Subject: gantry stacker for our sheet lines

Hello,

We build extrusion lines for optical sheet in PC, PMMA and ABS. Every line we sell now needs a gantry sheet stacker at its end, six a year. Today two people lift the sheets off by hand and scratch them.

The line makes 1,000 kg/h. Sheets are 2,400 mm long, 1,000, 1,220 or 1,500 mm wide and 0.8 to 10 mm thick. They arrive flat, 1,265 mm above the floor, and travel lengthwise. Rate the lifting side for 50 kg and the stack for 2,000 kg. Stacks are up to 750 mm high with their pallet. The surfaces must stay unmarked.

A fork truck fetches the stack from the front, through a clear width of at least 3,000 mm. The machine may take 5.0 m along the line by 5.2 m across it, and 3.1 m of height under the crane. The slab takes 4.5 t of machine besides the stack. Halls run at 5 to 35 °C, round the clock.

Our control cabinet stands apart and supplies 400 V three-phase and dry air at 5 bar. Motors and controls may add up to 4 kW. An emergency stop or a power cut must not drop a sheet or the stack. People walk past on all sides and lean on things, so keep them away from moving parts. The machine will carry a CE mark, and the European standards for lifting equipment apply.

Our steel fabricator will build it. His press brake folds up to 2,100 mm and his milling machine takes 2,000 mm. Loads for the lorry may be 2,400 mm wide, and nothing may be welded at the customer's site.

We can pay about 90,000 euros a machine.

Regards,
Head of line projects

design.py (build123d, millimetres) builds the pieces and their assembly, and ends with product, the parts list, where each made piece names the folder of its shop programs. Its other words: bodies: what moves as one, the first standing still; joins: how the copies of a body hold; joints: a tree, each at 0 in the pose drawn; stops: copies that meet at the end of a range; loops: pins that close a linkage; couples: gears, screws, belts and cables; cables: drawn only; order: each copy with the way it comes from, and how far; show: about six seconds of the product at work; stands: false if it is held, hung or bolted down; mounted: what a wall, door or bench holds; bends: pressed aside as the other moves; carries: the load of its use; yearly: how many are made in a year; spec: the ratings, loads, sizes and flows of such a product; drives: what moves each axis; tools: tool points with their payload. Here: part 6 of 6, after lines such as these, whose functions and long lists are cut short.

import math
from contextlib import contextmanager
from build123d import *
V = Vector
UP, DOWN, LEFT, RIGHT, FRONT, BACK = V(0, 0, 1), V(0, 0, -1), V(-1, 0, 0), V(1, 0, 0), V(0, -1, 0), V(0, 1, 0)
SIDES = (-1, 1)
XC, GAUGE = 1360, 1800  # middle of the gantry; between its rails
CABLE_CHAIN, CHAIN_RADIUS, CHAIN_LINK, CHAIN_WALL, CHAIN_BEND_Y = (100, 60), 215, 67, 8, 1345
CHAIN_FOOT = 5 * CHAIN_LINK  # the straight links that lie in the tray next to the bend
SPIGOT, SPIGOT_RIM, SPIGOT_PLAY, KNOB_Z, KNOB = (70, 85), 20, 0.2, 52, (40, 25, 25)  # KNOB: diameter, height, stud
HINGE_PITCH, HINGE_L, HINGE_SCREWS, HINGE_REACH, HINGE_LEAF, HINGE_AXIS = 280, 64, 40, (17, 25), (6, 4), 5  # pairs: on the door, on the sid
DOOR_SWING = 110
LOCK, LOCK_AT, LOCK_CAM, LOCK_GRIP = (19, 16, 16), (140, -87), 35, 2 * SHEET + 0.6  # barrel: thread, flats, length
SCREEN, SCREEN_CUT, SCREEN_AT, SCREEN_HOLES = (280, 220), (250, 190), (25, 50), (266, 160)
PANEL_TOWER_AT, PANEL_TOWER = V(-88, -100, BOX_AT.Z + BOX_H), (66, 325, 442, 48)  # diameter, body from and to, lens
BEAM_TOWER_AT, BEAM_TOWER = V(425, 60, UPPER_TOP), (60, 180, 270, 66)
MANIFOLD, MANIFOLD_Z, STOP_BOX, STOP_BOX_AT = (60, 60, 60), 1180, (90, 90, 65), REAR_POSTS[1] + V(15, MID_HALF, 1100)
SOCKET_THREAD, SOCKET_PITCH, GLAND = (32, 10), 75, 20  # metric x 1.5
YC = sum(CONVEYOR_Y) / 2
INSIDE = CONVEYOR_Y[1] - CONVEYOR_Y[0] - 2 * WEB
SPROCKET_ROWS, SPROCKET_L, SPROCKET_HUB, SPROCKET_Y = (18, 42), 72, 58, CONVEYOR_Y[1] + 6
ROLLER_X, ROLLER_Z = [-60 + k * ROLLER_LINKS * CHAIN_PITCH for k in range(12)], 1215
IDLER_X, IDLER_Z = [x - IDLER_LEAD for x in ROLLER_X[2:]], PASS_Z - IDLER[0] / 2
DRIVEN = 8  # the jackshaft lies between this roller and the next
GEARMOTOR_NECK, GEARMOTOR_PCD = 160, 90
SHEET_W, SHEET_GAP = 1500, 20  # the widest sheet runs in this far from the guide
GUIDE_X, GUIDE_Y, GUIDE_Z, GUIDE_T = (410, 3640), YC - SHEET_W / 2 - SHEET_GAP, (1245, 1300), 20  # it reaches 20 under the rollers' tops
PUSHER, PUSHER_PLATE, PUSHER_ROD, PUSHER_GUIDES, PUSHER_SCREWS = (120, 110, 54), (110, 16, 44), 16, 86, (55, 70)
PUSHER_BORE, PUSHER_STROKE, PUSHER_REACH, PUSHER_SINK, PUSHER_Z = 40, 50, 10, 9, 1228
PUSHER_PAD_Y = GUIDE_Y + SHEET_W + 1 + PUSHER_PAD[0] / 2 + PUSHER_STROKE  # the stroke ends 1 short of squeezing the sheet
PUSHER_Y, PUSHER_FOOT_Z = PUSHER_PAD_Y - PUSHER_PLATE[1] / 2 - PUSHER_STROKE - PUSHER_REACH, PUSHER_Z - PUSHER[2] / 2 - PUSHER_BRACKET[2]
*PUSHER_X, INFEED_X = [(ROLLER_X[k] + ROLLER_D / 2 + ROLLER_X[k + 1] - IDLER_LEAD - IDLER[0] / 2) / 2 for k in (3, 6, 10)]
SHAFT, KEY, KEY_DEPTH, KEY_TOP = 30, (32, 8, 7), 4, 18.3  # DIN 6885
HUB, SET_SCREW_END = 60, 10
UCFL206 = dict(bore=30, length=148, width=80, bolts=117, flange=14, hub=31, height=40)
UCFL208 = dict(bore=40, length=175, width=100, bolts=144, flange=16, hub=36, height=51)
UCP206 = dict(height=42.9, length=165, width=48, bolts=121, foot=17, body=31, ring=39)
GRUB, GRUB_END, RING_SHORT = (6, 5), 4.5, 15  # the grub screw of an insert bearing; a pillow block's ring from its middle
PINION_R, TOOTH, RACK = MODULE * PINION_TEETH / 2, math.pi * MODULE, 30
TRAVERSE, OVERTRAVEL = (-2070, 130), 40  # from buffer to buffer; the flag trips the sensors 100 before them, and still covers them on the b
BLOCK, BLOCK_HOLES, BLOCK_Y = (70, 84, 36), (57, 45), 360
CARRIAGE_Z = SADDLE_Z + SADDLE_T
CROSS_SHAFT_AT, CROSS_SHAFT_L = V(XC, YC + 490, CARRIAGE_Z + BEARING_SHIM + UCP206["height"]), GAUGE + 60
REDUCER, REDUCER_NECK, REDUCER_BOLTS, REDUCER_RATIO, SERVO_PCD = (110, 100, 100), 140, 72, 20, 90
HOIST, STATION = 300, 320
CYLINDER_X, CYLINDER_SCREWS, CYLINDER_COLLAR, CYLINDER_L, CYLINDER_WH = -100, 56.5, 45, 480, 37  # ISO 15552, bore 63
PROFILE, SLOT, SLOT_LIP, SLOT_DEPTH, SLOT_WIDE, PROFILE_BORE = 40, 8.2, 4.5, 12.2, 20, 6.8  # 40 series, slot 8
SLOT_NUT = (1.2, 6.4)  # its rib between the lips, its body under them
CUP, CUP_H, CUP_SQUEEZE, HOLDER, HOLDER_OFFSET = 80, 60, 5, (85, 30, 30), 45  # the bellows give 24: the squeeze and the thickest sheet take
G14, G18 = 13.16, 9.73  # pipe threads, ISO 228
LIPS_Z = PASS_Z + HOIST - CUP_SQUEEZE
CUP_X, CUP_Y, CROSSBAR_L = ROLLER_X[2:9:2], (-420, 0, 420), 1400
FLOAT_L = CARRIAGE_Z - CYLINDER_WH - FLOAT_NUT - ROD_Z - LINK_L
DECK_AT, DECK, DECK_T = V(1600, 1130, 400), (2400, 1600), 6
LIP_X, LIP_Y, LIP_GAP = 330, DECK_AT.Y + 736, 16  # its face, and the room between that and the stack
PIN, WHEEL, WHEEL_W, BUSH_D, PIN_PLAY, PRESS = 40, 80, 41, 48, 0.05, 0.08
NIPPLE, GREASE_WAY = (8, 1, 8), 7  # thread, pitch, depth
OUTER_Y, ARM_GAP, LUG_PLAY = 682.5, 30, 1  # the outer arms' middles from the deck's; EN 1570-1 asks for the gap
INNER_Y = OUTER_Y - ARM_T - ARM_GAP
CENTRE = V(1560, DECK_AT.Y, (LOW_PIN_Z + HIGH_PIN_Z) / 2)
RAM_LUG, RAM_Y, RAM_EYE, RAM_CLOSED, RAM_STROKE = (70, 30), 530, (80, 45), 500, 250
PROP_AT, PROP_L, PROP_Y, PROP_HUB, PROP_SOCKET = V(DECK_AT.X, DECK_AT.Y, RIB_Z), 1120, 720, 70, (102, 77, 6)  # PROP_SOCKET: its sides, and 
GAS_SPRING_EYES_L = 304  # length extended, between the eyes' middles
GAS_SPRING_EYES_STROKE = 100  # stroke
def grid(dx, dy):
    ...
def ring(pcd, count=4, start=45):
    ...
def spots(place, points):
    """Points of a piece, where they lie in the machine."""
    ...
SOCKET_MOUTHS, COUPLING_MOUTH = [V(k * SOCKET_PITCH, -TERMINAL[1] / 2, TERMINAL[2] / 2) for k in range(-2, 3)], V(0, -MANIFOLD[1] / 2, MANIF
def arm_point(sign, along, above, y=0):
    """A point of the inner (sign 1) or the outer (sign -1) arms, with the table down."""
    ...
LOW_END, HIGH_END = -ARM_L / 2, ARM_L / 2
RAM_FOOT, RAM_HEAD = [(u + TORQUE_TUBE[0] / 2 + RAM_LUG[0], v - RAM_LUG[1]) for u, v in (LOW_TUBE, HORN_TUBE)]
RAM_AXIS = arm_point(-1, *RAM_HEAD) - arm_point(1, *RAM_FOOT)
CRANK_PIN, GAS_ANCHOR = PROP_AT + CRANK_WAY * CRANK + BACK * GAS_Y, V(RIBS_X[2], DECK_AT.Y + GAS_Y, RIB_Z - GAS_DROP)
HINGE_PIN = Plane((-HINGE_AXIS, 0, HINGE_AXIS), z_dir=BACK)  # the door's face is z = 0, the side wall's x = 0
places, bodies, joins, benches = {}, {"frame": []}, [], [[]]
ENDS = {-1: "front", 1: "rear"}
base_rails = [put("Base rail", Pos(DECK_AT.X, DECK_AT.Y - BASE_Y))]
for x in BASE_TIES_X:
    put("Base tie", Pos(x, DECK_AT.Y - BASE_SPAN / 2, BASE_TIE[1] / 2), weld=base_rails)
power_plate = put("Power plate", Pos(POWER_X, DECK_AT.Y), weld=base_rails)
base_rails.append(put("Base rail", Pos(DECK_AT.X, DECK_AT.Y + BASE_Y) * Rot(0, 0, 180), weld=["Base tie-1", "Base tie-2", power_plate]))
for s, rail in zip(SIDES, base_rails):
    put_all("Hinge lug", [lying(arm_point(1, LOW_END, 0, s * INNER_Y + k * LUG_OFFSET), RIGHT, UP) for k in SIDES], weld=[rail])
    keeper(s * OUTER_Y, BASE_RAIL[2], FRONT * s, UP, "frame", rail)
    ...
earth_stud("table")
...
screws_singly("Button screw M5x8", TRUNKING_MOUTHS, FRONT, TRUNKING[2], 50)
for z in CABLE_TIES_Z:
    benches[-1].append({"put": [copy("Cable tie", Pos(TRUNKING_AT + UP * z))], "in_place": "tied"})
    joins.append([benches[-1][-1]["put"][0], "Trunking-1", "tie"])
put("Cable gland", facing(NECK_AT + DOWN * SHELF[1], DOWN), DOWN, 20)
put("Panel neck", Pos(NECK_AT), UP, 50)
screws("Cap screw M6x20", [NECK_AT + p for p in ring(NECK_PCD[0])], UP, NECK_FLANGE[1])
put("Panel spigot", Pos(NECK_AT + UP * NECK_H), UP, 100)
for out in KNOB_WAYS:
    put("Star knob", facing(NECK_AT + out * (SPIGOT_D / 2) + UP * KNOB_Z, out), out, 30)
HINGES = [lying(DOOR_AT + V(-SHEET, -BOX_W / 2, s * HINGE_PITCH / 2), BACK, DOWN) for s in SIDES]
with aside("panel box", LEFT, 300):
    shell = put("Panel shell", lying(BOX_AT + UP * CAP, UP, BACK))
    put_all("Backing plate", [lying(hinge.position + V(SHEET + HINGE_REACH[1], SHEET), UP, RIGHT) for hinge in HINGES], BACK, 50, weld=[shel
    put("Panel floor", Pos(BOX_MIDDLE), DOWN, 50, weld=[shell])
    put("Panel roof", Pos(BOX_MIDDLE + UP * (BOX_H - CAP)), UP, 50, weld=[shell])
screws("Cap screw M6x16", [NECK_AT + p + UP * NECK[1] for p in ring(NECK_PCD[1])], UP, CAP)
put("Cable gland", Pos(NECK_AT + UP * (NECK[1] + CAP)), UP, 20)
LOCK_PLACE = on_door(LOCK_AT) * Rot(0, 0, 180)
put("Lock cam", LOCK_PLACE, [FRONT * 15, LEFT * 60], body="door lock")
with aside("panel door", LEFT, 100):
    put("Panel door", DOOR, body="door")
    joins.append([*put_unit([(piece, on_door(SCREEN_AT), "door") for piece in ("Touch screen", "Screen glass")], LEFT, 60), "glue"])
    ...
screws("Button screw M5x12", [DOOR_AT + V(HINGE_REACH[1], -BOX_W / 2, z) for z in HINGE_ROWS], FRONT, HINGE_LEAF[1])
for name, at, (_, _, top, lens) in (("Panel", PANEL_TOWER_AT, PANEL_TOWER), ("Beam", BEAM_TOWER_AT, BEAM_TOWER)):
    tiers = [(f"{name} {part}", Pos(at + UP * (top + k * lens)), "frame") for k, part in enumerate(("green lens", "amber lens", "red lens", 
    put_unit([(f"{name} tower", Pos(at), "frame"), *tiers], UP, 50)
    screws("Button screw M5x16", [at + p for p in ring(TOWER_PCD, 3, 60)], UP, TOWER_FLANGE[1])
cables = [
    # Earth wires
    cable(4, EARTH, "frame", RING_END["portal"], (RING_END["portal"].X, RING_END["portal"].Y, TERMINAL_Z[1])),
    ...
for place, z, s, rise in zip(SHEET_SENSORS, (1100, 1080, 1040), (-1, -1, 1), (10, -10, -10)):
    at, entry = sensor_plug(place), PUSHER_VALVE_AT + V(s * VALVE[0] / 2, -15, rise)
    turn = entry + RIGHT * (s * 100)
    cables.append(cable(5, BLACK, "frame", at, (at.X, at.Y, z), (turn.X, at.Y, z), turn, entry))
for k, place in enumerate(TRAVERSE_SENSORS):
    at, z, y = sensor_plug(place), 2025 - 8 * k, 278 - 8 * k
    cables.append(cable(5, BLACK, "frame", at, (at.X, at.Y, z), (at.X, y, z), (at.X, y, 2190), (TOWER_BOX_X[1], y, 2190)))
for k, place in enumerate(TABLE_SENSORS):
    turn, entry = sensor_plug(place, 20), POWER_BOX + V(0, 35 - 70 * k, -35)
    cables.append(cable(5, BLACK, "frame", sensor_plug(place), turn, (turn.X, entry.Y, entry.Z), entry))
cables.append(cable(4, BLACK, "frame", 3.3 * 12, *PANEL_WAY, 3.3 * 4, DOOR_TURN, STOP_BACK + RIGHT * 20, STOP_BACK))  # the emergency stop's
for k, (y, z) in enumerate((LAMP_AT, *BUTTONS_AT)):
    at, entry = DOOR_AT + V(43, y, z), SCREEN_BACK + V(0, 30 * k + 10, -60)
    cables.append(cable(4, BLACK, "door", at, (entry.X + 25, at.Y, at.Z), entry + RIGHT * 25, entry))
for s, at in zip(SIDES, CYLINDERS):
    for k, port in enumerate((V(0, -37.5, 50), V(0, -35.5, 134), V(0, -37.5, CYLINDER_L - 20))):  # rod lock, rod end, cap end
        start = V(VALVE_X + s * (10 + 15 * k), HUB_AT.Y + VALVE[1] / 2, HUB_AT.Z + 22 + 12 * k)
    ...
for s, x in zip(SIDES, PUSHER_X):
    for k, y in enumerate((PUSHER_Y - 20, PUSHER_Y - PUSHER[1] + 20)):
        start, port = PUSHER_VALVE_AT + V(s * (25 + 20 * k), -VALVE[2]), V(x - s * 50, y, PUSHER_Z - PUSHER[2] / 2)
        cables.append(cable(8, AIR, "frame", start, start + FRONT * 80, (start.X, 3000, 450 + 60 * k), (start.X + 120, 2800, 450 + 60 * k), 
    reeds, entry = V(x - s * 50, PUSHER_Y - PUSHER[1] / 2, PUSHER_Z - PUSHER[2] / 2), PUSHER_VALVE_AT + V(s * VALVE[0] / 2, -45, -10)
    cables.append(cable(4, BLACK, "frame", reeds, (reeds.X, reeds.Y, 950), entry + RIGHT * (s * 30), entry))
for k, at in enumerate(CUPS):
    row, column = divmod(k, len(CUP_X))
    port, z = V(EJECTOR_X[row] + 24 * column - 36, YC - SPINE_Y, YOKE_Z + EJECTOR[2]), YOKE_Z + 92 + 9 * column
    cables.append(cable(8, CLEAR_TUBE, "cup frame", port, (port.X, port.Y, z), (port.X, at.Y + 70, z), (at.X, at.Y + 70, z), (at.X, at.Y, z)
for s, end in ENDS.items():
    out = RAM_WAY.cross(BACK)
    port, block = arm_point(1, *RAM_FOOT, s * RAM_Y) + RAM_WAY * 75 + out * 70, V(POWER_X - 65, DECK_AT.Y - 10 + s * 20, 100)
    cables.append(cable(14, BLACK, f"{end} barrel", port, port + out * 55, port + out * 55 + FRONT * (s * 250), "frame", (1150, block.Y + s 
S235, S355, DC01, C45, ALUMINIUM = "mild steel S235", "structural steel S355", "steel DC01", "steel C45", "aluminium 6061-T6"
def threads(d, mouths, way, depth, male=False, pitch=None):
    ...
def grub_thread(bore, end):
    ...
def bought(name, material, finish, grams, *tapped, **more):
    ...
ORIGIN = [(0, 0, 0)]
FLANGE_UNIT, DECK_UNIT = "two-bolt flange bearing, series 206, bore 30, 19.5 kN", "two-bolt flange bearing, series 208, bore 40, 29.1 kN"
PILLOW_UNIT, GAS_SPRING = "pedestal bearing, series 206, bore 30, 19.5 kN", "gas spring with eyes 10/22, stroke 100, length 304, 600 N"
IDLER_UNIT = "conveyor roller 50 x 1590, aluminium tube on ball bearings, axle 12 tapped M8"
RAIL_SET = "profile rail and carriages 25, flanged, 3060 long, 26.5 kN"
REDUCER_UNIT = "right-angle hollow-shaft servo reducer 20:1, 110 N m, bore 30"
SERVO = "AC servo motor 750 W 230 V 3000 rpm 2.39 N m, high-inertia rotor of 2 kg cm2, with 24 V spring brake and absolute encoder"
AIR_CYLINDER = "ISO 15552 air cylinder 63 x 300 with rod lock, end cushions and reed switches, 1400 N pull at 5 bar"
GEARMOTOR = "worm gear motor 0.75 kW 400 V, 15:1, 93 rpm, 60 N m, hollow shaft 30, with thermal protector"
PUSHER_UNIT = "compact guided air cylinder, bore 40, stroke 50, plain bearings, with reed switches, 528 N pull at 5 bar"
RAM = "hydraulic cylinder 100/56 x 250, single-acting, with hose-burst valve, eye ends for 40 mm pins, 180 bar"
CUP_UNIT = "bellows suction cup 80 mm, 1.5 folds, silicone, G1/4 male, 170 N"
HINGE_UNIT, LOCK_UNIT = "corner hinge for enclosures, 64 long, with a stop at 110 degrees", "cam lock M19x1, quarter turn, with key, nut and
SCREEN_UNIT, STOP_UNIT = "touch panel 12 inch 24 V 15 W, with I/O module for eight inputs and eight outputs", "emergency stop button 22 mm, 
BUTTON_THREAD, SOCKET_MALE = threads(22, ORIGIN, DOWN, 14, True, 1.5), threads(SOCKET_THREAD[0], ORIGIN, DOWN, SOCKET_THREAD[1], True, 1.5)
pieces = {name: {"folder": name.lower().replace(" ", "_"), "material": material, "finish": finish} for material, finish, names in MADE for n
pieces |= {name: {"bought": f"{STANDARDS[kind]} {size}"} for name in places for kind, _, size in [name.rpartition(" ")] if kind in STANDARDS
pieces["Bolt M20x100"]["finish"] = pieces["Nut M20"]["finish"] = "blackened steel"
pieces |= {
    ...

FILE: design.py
    "Base anchor": bought("floor anchor M16 with washer and nut, for a 15 mm plate", "steel", "zinc steel", 105),
    "Rod nut": {"bought": "ISO4035 M16x1.5"},
    "Button nut": bought("panel nut M22x1.5", "PA6", "black plastic", 3, threads(22, ORIGIN, UP, 6, pitch=1.5)),
    "Key": bought("parallel key DIN6885 A 8 x 7 x 32, steel C45", C45, "bright steel", 13),
    "Circlip": bought("shaft circlip DIN 471 40 x 1.75, groove 37.5 x 1.85", "spring steel", "blackened spring steel", 6, flexible=True),
    "Grease nipple": bought("grease nipple DIN 71412 A M8x1", "steel", "zinc steel", 5, threads(NIPPLE[0], ORIGIN, DOWN, 5.5, True, NIPPLE[1])),
    "Slot nut": bought("T-slot nut for profile, slot 8, M8, steel", "steel", "zinc steel", 12, threads(8, [(0, 0, SLOT_NUT[0] - SLOT_LIP)], DOWN, sum(SLOT_NUT))),
    "Small slot nut": bought("T-slot nut for profile, slot 8, M5, steel", "steel", "zinc steel", 13, threads(5, [(0, 0, SLOT_NUT[0] - SLOT_LIP)], DOWN, sum(SLOT_NUT))),
    "Shoulder screw": bought("shoulder screw ISO 7379 8 x 16, M6", "steel", "blackened steel", 12, threads(6, ORIGIN, DOWN, 11, True)),
    "Eye spacer": bought("spacer ring 8.4 x 16 x 5", "steel", "zinc steel", 6),
    "Star knob": bought("star knob 40 with stud M8 x 25", "PA6", "black plastic", 30, threads(8, ORIGIN, UP, KNOB[2], True)),
    "Cable tie": bought("cable tie 4.8 x 200, cut off at its head", "PA6", "black plastic", 1.3, flexible=True),
    "Pad shim": bought("laminated steel shim 90 x 30 x 3, peeled to suit in layers of 0.05", "steel", "bright steel", 62),
    "Bearing shim": bought("laminated steel shim 1 thick for pedestal bearing 206, peeled to suit in layers of 0.05", "steel", "bright steel", 58),
    "Gas spring tube": bought(GAS_SPRING, S235, "black paint", 148),
    "Gas spring rod": bought(GAS_SPRING, "steel C35", "chrome", 113),

    "Idler axle": bought(IDLER_UNIT, "steel", "zinc steel", 1530, threads(8, [(0, 0, -INSIDE / 2)], UP, 18), threads(8, [(0, 0, INSIDE / 2)], DOWN, 18)),
    "Idler roller": bought(IDLER_UNIT, "aluminium", "anodised aluminium", 1150),
    "Flange bearing": bought(FLANGE_UNIT, "cast iron", "#33373a paint", 800),
    "Flange bearing ring": bought(FLANGE_UNIT, "bearing steel 100Cr6", "bright steel", 170, grub_thread(SHAFT, UCFL206["height"])),
    "Deck bearing": bought(DECK_UNIT, "cast iron", "#33373a paint", 1350),
    "Deck bearing ring": bought(DECK_UNIT, "bearing steel 100Cr6", "bright steel", 280, grub_thread(PIN, UCFL208["height"])),
    "Pillow block": bought(PILLOW_UNIT, "cast iron", "#33373a paint", 1160),
    "Pillow block ring": bought(PILLOW_UNIT, "bearing steel 100Cr6", "bright steel", 170, grub_thread(SHAFT, UCP206["ring"] - RING_SHORT)),
    "Rail": bought(RAIL_SET, "bearing steel", "ground steel", 9820),
    "Rail block": bought(RAIL_SET, "bearing steel", "ground steel", 590, threads(8, [p + UP * BLOCK[2] for p in grid(*BLOCK_HOLES)], DOWN, 14)),
    "Rack": bought("gear rack module 3, 30 x 30, hardened, counterbored for M8", C45, "blackened steel", 14400),
    "Buffer": bought("urethane buffer 40 x 30 with stud M8", "TPU", "#c8772a plastic", 70, threads(8, ORIGIN, DOWN, 16, True)),
    "Reducer case": bought(REDUCER_UNIT, "aluminium", "#26282c paint", 4200, threads(6, [(REDUCER_NECK, p.X, p.Y) for p in ring(SERVO_PCD)], LEFT, 16),
                           threads(8, [p + UP * (REDUCER[0] / 2) for p in grid(REDUCER_BOLTS, REDUCER_BOLTS + 8)], DOWN, 16)),
    "Reducer output": bought(REDUCER_UNIT, "steel", "bright steel", 1300),
    "Reducer input": bought(REDUCER_UNIT, "steel", "bright steel", 700),
    "Servo case": bought(SERVO, "aluminium", "#1e2024 paint", 2700),
    "Servo rotor": bought(SERVO, "steel", "bright steel", 900),
    "Hoist cylinder": bought(AIR_CYLINDER, "aluminium", "#3a4150 anodised aluminium", 3500, threads(8, grid(CYLINDER_SCREWS, CYLINDER_SCREWS), UP, 18)),
    "Hoist piston": bought(AIR_CYLINDER, "chromed steel C45", "chrome", 1320, threads(16, [(0, 0, -CYLINDER_WH)], DOWN, 32, True, 1.5)),
    "Floating joint": bought("floating joint M16x1.5", "steel", "zinc steel", 600, threads(16, ORIGIN, DOWN, 22, True, 1.5), threads(16, [(0, 0, FLOAT_L)], DOWN, 28, pitch=1.5)),
    "Ball bush": bought("flanged linear ball bearing LMF30UU, 1570 N", "bearing steel", "ground steel", 470),
    "Cup fitting": bought(CUP_UNIT, "brass", "nickel", 28, threads(G14, ORIGIN, UP, 9.5, True, 1.337)),
    "Cup": bought(CUP_UNIT, "silicone rubber", "#2c2e32 rubber", 39, flexible=True),
    "Push-in fitting": bought("push-in fitting G1/8 for 8 mm tube", "brass", "nickel", 14, threads(G18, ORIGIN, DOWN, 6, True, 0.907)),
    "Ejector": bought("compact vacuum ejector 24 V 3 W with normally-open supply valve, blow-off valve, filter, check valve, vacuum switch and four 8 mm ports", "PA6-GF30", "black plastic", 400),
    "Hoist valve": bought("pneumatic solenoid valve block, G1/4, 24 V DC 6 W: 5/3 with pilot check valves and flow controls, and 3/2 for the rod locks", "aluminium", "anodised aluminium", 700),
    "Pusher valve": bought("pneumatic solenoid valve 5/3, G1/4, 24 V DC 3 W, with pilot check valves, pressure regulator and flow controls, on a sub-base with eight signal inputs", "aluminium", "anodised aluminium", 650),
    "Junction box": bought("junction box 110 x 90 x 100, IP65, with field-bus terminals and glands", "PC", "#b9bab0 plastic", 450),
    "Tower box": bought("junction box 60 x 45 x 95, IP65, with field-bus terminals", "PC", "#e2dacb plastic", 130),
    "Terminal box": bought("terminal box 400 x 160 x 120, IP65, with power and field-bus terminals, glands and earth bar", "steel", "#c9cac4 paint", 4300, threads(SOCKET_THREAD[0], SOCKET_MOUTHS, BACK, SOCKET_THREAD[1] + 2, pitch=1.5)),
    "Power inlet": bought("mains inlet 400 V 16 A, screened, keyed, coded for its motor, 6 poles with earth, M32", "zinc", "nickel", 150, SOCKET_MALE),
    "Encoder socket": bought("circular connector 5 V for an encoder, screened, keyed, 12 poles, M32", "zinc", "nickel", 140, SOCKET_MALE),
    "Air manifold": bought("air manifold block 60 x 60 x 60, one inlet and two push-in outlets", "aluminium", "anodised aluminium", 500, threads(SOCKET_THREAD[0], [COUPLING_MOUTH], BACK, SOCKET_THREAD[1] + 2, pitch=1.5)),
    "Stop box": bought("push-button box 90 x 90 x 65, IP65, yellow, for one 22 mm device, with gland", "PC", "#e9c82e plastic", 170, threads(22, [(0, 0, STOP_BOX[2])], DOWN, 16, pitch=1.5)),
    "Signal socket": bought("circular connector 24 V, keyed, 24 poles, M32", "zinc", "nickel", 140, SOCKET_MALE),
    "Air coupling": bought("bulkhead air coupling, 8 mm bore, M32", "brass", "brass", 130, SOCKET_MALE),
    "Chain bend": bought("cable chain 100 x 60, pitch 67, bend radius 215, 3 m long", "PA6-GF30", "black plastic", 2000),
    "Chain end": bought("end bracket for cable chain 100 x 60", "PA6-GF30", "black plastic", 140),
    "Lock washer": bought("serrated lock washer DIN 6798 A 5.3", "spring steel", "zinc steel", 0.3),
    "Pane washer": bought("large washer ISO 7093 for M5, 15 x 1", "steel", "zinc steel", 1.2),
    "Ring terminal": bought("crimp ring terminal M5, bare, 4-6 mm2", "copper, tinned", "tin", 1.5),
    "Cable gland": bought("cable gland M20 x 1.5, cable 7 to 13 mm, nylon, IP68", "PA6", "black plastic", 12, threads(GLAND, ORIGIN, DOWN, 9, True, 1.5)),
    "Sensor": bought("optical block sensor 24 V 20 mA PNP, background suppressed beyond 15 mm", "PBT", "black plastic", 60),
    "Stack sensor": bought("laser block sensor 24 V 20 mA PNP, class 1, for the stack's edge at 100 to 1500 mm", "PBT", "black plastic", 60),
    "Sheet sensor": bought("optical block sensor 24 V 20 mA PNP, for clear and glossy sheet at 5 to 100 mm", "PBT", "black plastic", 60),
    "Light curtain": bought("safety light curtain 24 V 5 W, type 4, 1050 high, sender or receiver", "aluminium", "#2a2d30 paint", 1700),
    "Touch screen": bought(SCREEN_UNIT, "PC-ABS", "#9a9ca0 plastic", 1700, threads(5, grid(*SCREEN_HOLES), UP, 7.5)),
    "Screen glass": bought(SCREEN_UNIT, "glass", "#6d7483 plastic", 180),
    "Emergency stop": bought(STOP_UNIT, "PA6", "#e9c82e plastic", 90, BUTTON_THREAD),
    "Stop head": bought(STOP_UNIT, "PA6", "#b01c22 plastic", 15),
    "Warning lamp": bought("flashing buzzer 22 mm, 24 V 1 W", "PC", "#b8323c plastic", 50, BUTTON_THREAD),
    "Fixed leaf": bought(HINGE_UNIT, "zinc", "#8f8c88 paint", 105),
    "Door leaf": bought(HINGE_UNIT, "zinc", "#8f8c88 paint", 70, threads(5, [(HINGE_REACH[0], s * HINGE_SCREWS / 2, 0) for s in SIDES], UP, HINGE_LEAF[0])),
    "Lock barrel": bought(LOCK_UNIT, "zinc", "chrome", 18, threads(LOCK[0], ORIGIN, DOWN, LOCK[2], True, 1)),
    "Lock nut": bought(LOCK_UNIT, "steel", "zinc steel", 3, threads(LOCK[0], ORIGIN, UP, 3, pitch=1)),
    "Lock cam": bought(LOCK_UNIT, "steel", "zinc steel", 30),
    "Sprocket": bought("double sprocket for two chains 08B-1, 18 teeth, bore 30, keyway 8", C45, "steel", 1150, threads(8, [(SPROCKET_HUB / 2, 0, SPROCKET_L - SET_SCREW_END)], LEFT, SPROCKET_HUB / 2 - KEY_TOP)),
    "Roller chain": bought("roller chain 08B-1, simplex, 70 pitches", "steel", "grey steel", 620),
    "Drive chain": bought("roller chain 08B-1, simplex, 50 pitches", "steel", "grey steel", 445),
    "Gearmotor case": bought(GEARMOTOR, "aluminium", "#1d3f66 paint", 13000, threads(8, ring(GEARMOTOR_PCD), UP, 18)),
    "Gearmotor output": bought(GEARMOTOR, "steel", "bright steel", 2000),
    "Pusher cylinder": bought(PUSHER_UNIT, "aluminium", "anodised aluminium", 1400),
    "Pusher rod": bought(PUSHER_UNIT, "steel", "chrome", 1300, threads(8, [(0, PUSHER_PAD_Y - PUSHER_Y, PUSHER_PLATE[2] / 2)], DOWN, 18)),
    "Ram barrel": bought(RAM, "steel", "black paint", 15700),
    "Ram rod": bought(RAM, "steel, hard chromed", "chrome", 12300),
    "Power unit": bought("hydraulic power unit 2.2 kW 400 V, 8 L/min, 12 L tank, with pressure sensor, 90 bar relief, check and 24 V lowering valves, and pressure-compensated 8 L/min flow control for lowering", "steel", "#24507f paint", 42000),
}
for colour, finish in (("Red", "#a5262b plastic"), ("Green", "#1f6b4a plastic"), ("Black", "black plastic")):
    pieces[f"{colour} button"] = bought(f"industrial push button 22 mm, momentary, raised, 1 NO + 1 NC, {colour.lower()}", "PA6", finish, 45, BUTTON_THREAD)
for name, d, lenses in (("Panel", PANEL_TOWER[0], ("#14603f", "#d08a22", "#a82a36")), ("Beam", BEAM_TOWER[0], ("#1fa086", "#e8b43a", "#de4f5c"))):
    tower = f"signal tower {d} mm, red, amber and green LED, 24 V 6 W, on its stem"
    pieces[f"{name} tower"], pieces[f"{name} tower cap"] = bought(tower, "PC", "#dcdcd8 plastic", 450), bought(tower, "PC", "#e6e2dc plastic", 15)
    pieces |= {f"{name} {colour} lens": bought(tower, "PC", f"{tint} plastic", 60) for colour, tint in zip(("green", "amber", "red"), lenses)}


def hinge(name, on, moves, at, axis=BACK, **more):
    return {"name": name, "type": "hinge", "on": on, "moves": moves, "at": list(at), "axis": list(axis), **more}


def slide(name, on, moves, at, axis, reach, **more):
    return {"name": name, "type": "slide", "on": on, "moves": moves, "at": list(at), "axis": list(axis), "range": list(reach), **more}


RAM_TRAVEL = RAM_CLOSED + RAM_STROKE - RAM_AXIS.length  # it lifts the deck to 1,255, just under the lowered cups
SHAFT_JOINTS = ["conveyor" if body == "jackshaft" else body for body, _ in WHEELS]
joints = [
    slide("traverse", "frame", "carriage", (XC, YC, RAIL_Z), BACK, TRAVERSE),
    slide("hoist", "carriage", "cup frame", (XC, YC, CARRIAGE_Z), UP, (-HOIST, 0)),
    slide("chain bend", "frame", "chain bend", CHAIN_BEND + V(0, CHAIN_FOOT / 2, -CHAIN_RADIUS), BACK, [y / 2 for y in TRAVERSE], lifts_off=True),
    hinge("cross shaft", "carriage", "cross shaft", CROSS_SHAFT_AT, RIGHT),
    hinge("servo rotor", "carriage", "servo rotor", SERVO_AT, UP),
    hinge("levelling shaft", "carriage", "levelling shaft", LEVEL_AT, RIGHT),
    hinge("base pivot", "frame", "inner arms", arm_point(1, LOW_END, 0)),
    hinge("centre pivot", "inner arms", "outer arms", CENTRE),
    hinge("deck pivot", "outer arms", "deck", arm_point(-1, HIGH_END, 0)),
    hinge("props", "deck", "props", PROP_AT, range=[0, 90], after={"table": RAM_TRAVEL}, holds_by=["Gas spring tube-1", "Gas spring rod-1"]),
    hinge("gas tube", "props", "gas tube", CRANK_PIN),
    slide("gas rod", "gas tube", "gas rod", CRANK_PIN, GAS_WAY, [GAS_SPRING_EYES_L - GAS_FITTED - inward for inward in (GAS_SPRING_EYES_STROKE, 0)]),
    hinge("door lock", "door", "door lock", LOCK_PLACE.position, RIGHT, range=[0, 90]),
    hinge("door", "frame", "door", spots(HINGES[0], [HINGE_PIN.origin])[0], UP, range=[0, DOOR_SWING], after={"door lock": 90}, holds_by=["Lock cam-1", "Panel shell-1"]),
    *[hinge(name, "frame", body, axis + BACK * YC, FRONT) for name, (body, axis) in zip(SHAFT_JOINTS, WHEELS)],
    *[hinge(f"idler {k}", "frame", f"idler {k}", (x, YC, IDLER_Z), FRONT) for k, x in enumerate(IDLER_X, 1)],
    *[slide(f"pusher {k}", "frame", f"pusher {k}", (x, PUSHER_Y, PUSHER_Z), FRONT, (0, PUSHER_STROKE)) for k, x in enumerate(PUSHER_X, 1)],
]
loops = [{"between": ["frame", "front lower wheel"], "type": "slot", "at": list(arm_point(-1, LOW_END, 0, -INNER_Y)), "axis": list(BACK), "along": list(RIGHT)},
         {"between": ["deck", "front upper wheel"], "type": "slot", "at": list(arm_point(1, HIGH_END, 0, -OUTER_Y)), "axis": list(BACK), "along": list(RIGHT)},
         {"between": ["gas rod", "deck"], "at": list(GAS_ANCHOR), "axis": list(BACK)}]

for s, end in ENDS.items():
    foot = arm_point(1, *RAM_FOOT, s * RAM_Y)
    joints += [hinge(f"{end} barrel", "inner arms", f"{end} barrel", foot),
               slide("table" if s < 0 else "rear ram", f"{end} barrel", f"{end} ram", foot, RAM_WAY, (0, RAM_TRAVEL)),
               hinge(f"{end} upper wheel", "inner arms", f"{end} upper wheel", arm_point(1, HIGH_END, 0, s * OUTER_Y)),
               hinge(f"{end} lower wheel", "outer arms", f"{end} lower wheel", arm_point(-1, LOW_END, 0, s * INNER_Y))]
    loops.append({"between": [f"{end} ram", "outer arms"], "at": list(arm_point(-1, *RAM_HEAD, s * RAM_Y)), "axis": list(BACK)})

couples = [  # each shaft's second pinion meshes with the second rack in the same way
    {"follows": "cross shaft", "drive": "traverse", "ratio": -math.degrees(1 / PINION_R), "between": [drive_pinions[0], "Rack-1"]},
    {"follows": "servo rotor", "drive": "cross shaft", "ratio": REDUCER_RATIO, "between": ["Reducer input-1", "Reducer output-1"], "unit": True},
    {"follows": "chain bend", "drive": "traverse", "ratio": 0.5, "cable": True},
    {"follows": "levelling shaft", "drive": "hoist", "ratio": -math.degrees(1 / PINION_R), "between": [level_pinions[0], "Hoist rack-1"]},
]
for k in [*range(DRIVEN, -1, -1), *range(DRIVEN + 1, len(chains))]:  # outward from the jackshaft
    follower, driver = (k, k + 1) if k <= DRIVEN else (k + 1, k)
    couples.append({"follows": SHAFT_JOINTS[follower], "drive": SHAFT_JOINTS[driver], "between": [sprockets[follower], sprockets[driver]], "belt": chains[k]})

TRANSFER = LIP_Y - LIP_GAP - GUIDE_Y - SHEET_W  # from the guide to the lip
product = {
    "name": "Gantry sheet stacker with scissor lift table",
    "yearly": 6,
    "pieces": pieces,
    "bodies": bodies,
    "joins": joins,
    "joints": joints,
    "loops": loops,
    "couples": couples,
    "stops": [{"joint": "traverse", "at": TRAVERSE[0], "between": ["Saddle-1", "Buffer-1"]}, {"joint": "traverse", "at": TRAVERSE[1], "between": ["Saddle-1", "Buffer-2"]},
              {"joint": "table", "at": 0, "between": ["Long skirt-1", "Landing post-1"]}, {"joint": "door", "at": DOOR_SWING, "between": ["Panel door-1", "Fixed leaf-1"]},
              {"joint": "props", "at": 0, "between": ["Service prop-1", "Deck rib-4"]}, {"joint": "props", "at": 90, "between": ["Prop hub-1", "Deck plate-1"]}],
    "drives": [
        {"joint": "traverse", "by": ["Servo case-1", "Servo rotor-1"], "rated": 860, "peak": 2500, "speed": 800, "brake": True},  # 2.39 N m x 20 x 0.92 on a pinion of radius 51; the load's inertia is 10 times the rotor's
        {"joint": "hoist", "by": ["Hoist cylinder-1", "Hoist piston-1"], "rated": 2800, "peak": 2800, "speed": 350, "brake": True},  # both cylinders at 5 bar, with their rod locks; one is named
        {"joint": "table", "by": ["Ram barrel-1", "Ram rod-1"], "rated": 141000, "peak": 141000, "speed": 8.5, "brake": True},  # both rams at 90 bar and 8 L/min; one is named, and the brake is their check valves
        {"joint": "conveyor", "by": ["Gearmotor case-1", "Gearmotor output-1"], "rated": 60, "peak": 90, "speed": 560, "brake": False},
        *[{"joint": f"pusher {k}", "by": [f"Pusher cylinder-{k}", f"Pusher rod-{k}"], "rated": 500, "peak": 500, "speed": 200, "brake": False} for k in (1, 2)],
    ],
    "tools": [{"on": "Spine-1", "at": [sum(CUP_X) / len(CUP_X), YC, LIPS_Z], "payload_kg": 50}, {"on": "Deck plate-1", "at": list(DECK_AT), "payload_kg": 2000}],
    "carries": [{"on": ["Deck plate-1"], "newtons": 19600}, {"on": [f"Cup holder-{k + 1}" for k in range(len(CUPS))], "newtons": 490}],
    "bends": [[f"Cup-{k + 1}", f"Roller cover-{ROLLER_X.index(at.X) + 1}"] for k, at in enumerate(CUPS)],  # in use, the sheet lies between them
    "cables": cables,
    "order": benches[0],
    "show": [
        {"move": {"conveyor": 1080, "table": RAM_TRAVEL}, "seconds": 1.5},
        {"move": {"pusher 1": PUSHER_STROKE, "pusher 2": PUSHER_STROKE}, "seconds": 0.3},
        {"move": {"hoist": -HOIST}, "seconds": 0.5},
        {"move": {"pusher 1": 0, "pusher 2": 0, "hoist": 0}, "seconds": 0.5},
        {"move": {"traverse": TRANSFER}, "seconds": 1.4},
        {"move": {"hoist": -HOIST}, "seconds": 0.5},
        {"move": {"hoist": 0, "table": RAM_TRAVEL - 20}, "seconds": 0.5},
        {"move": {"traverse": 0, "conveyor": 2160}, "seconds": 1.4},
    ],
    "stands": False,
    "mounted": floor_anchors,  # the anchors are fast in the floor; the jack screws among them only stand on it
    "spec": {"grams": 3400000, "volts": 400, "watts": 4000,
             "flows": [{"of": "air", "bar": 0.7, "in": list(CUPS[0] + UP * 10), "out": list(CUPS[0] + DOWN * (HOLDER[2] + 12)), "bore": 4}]},  # the 0.7 bar is a vacuum
}
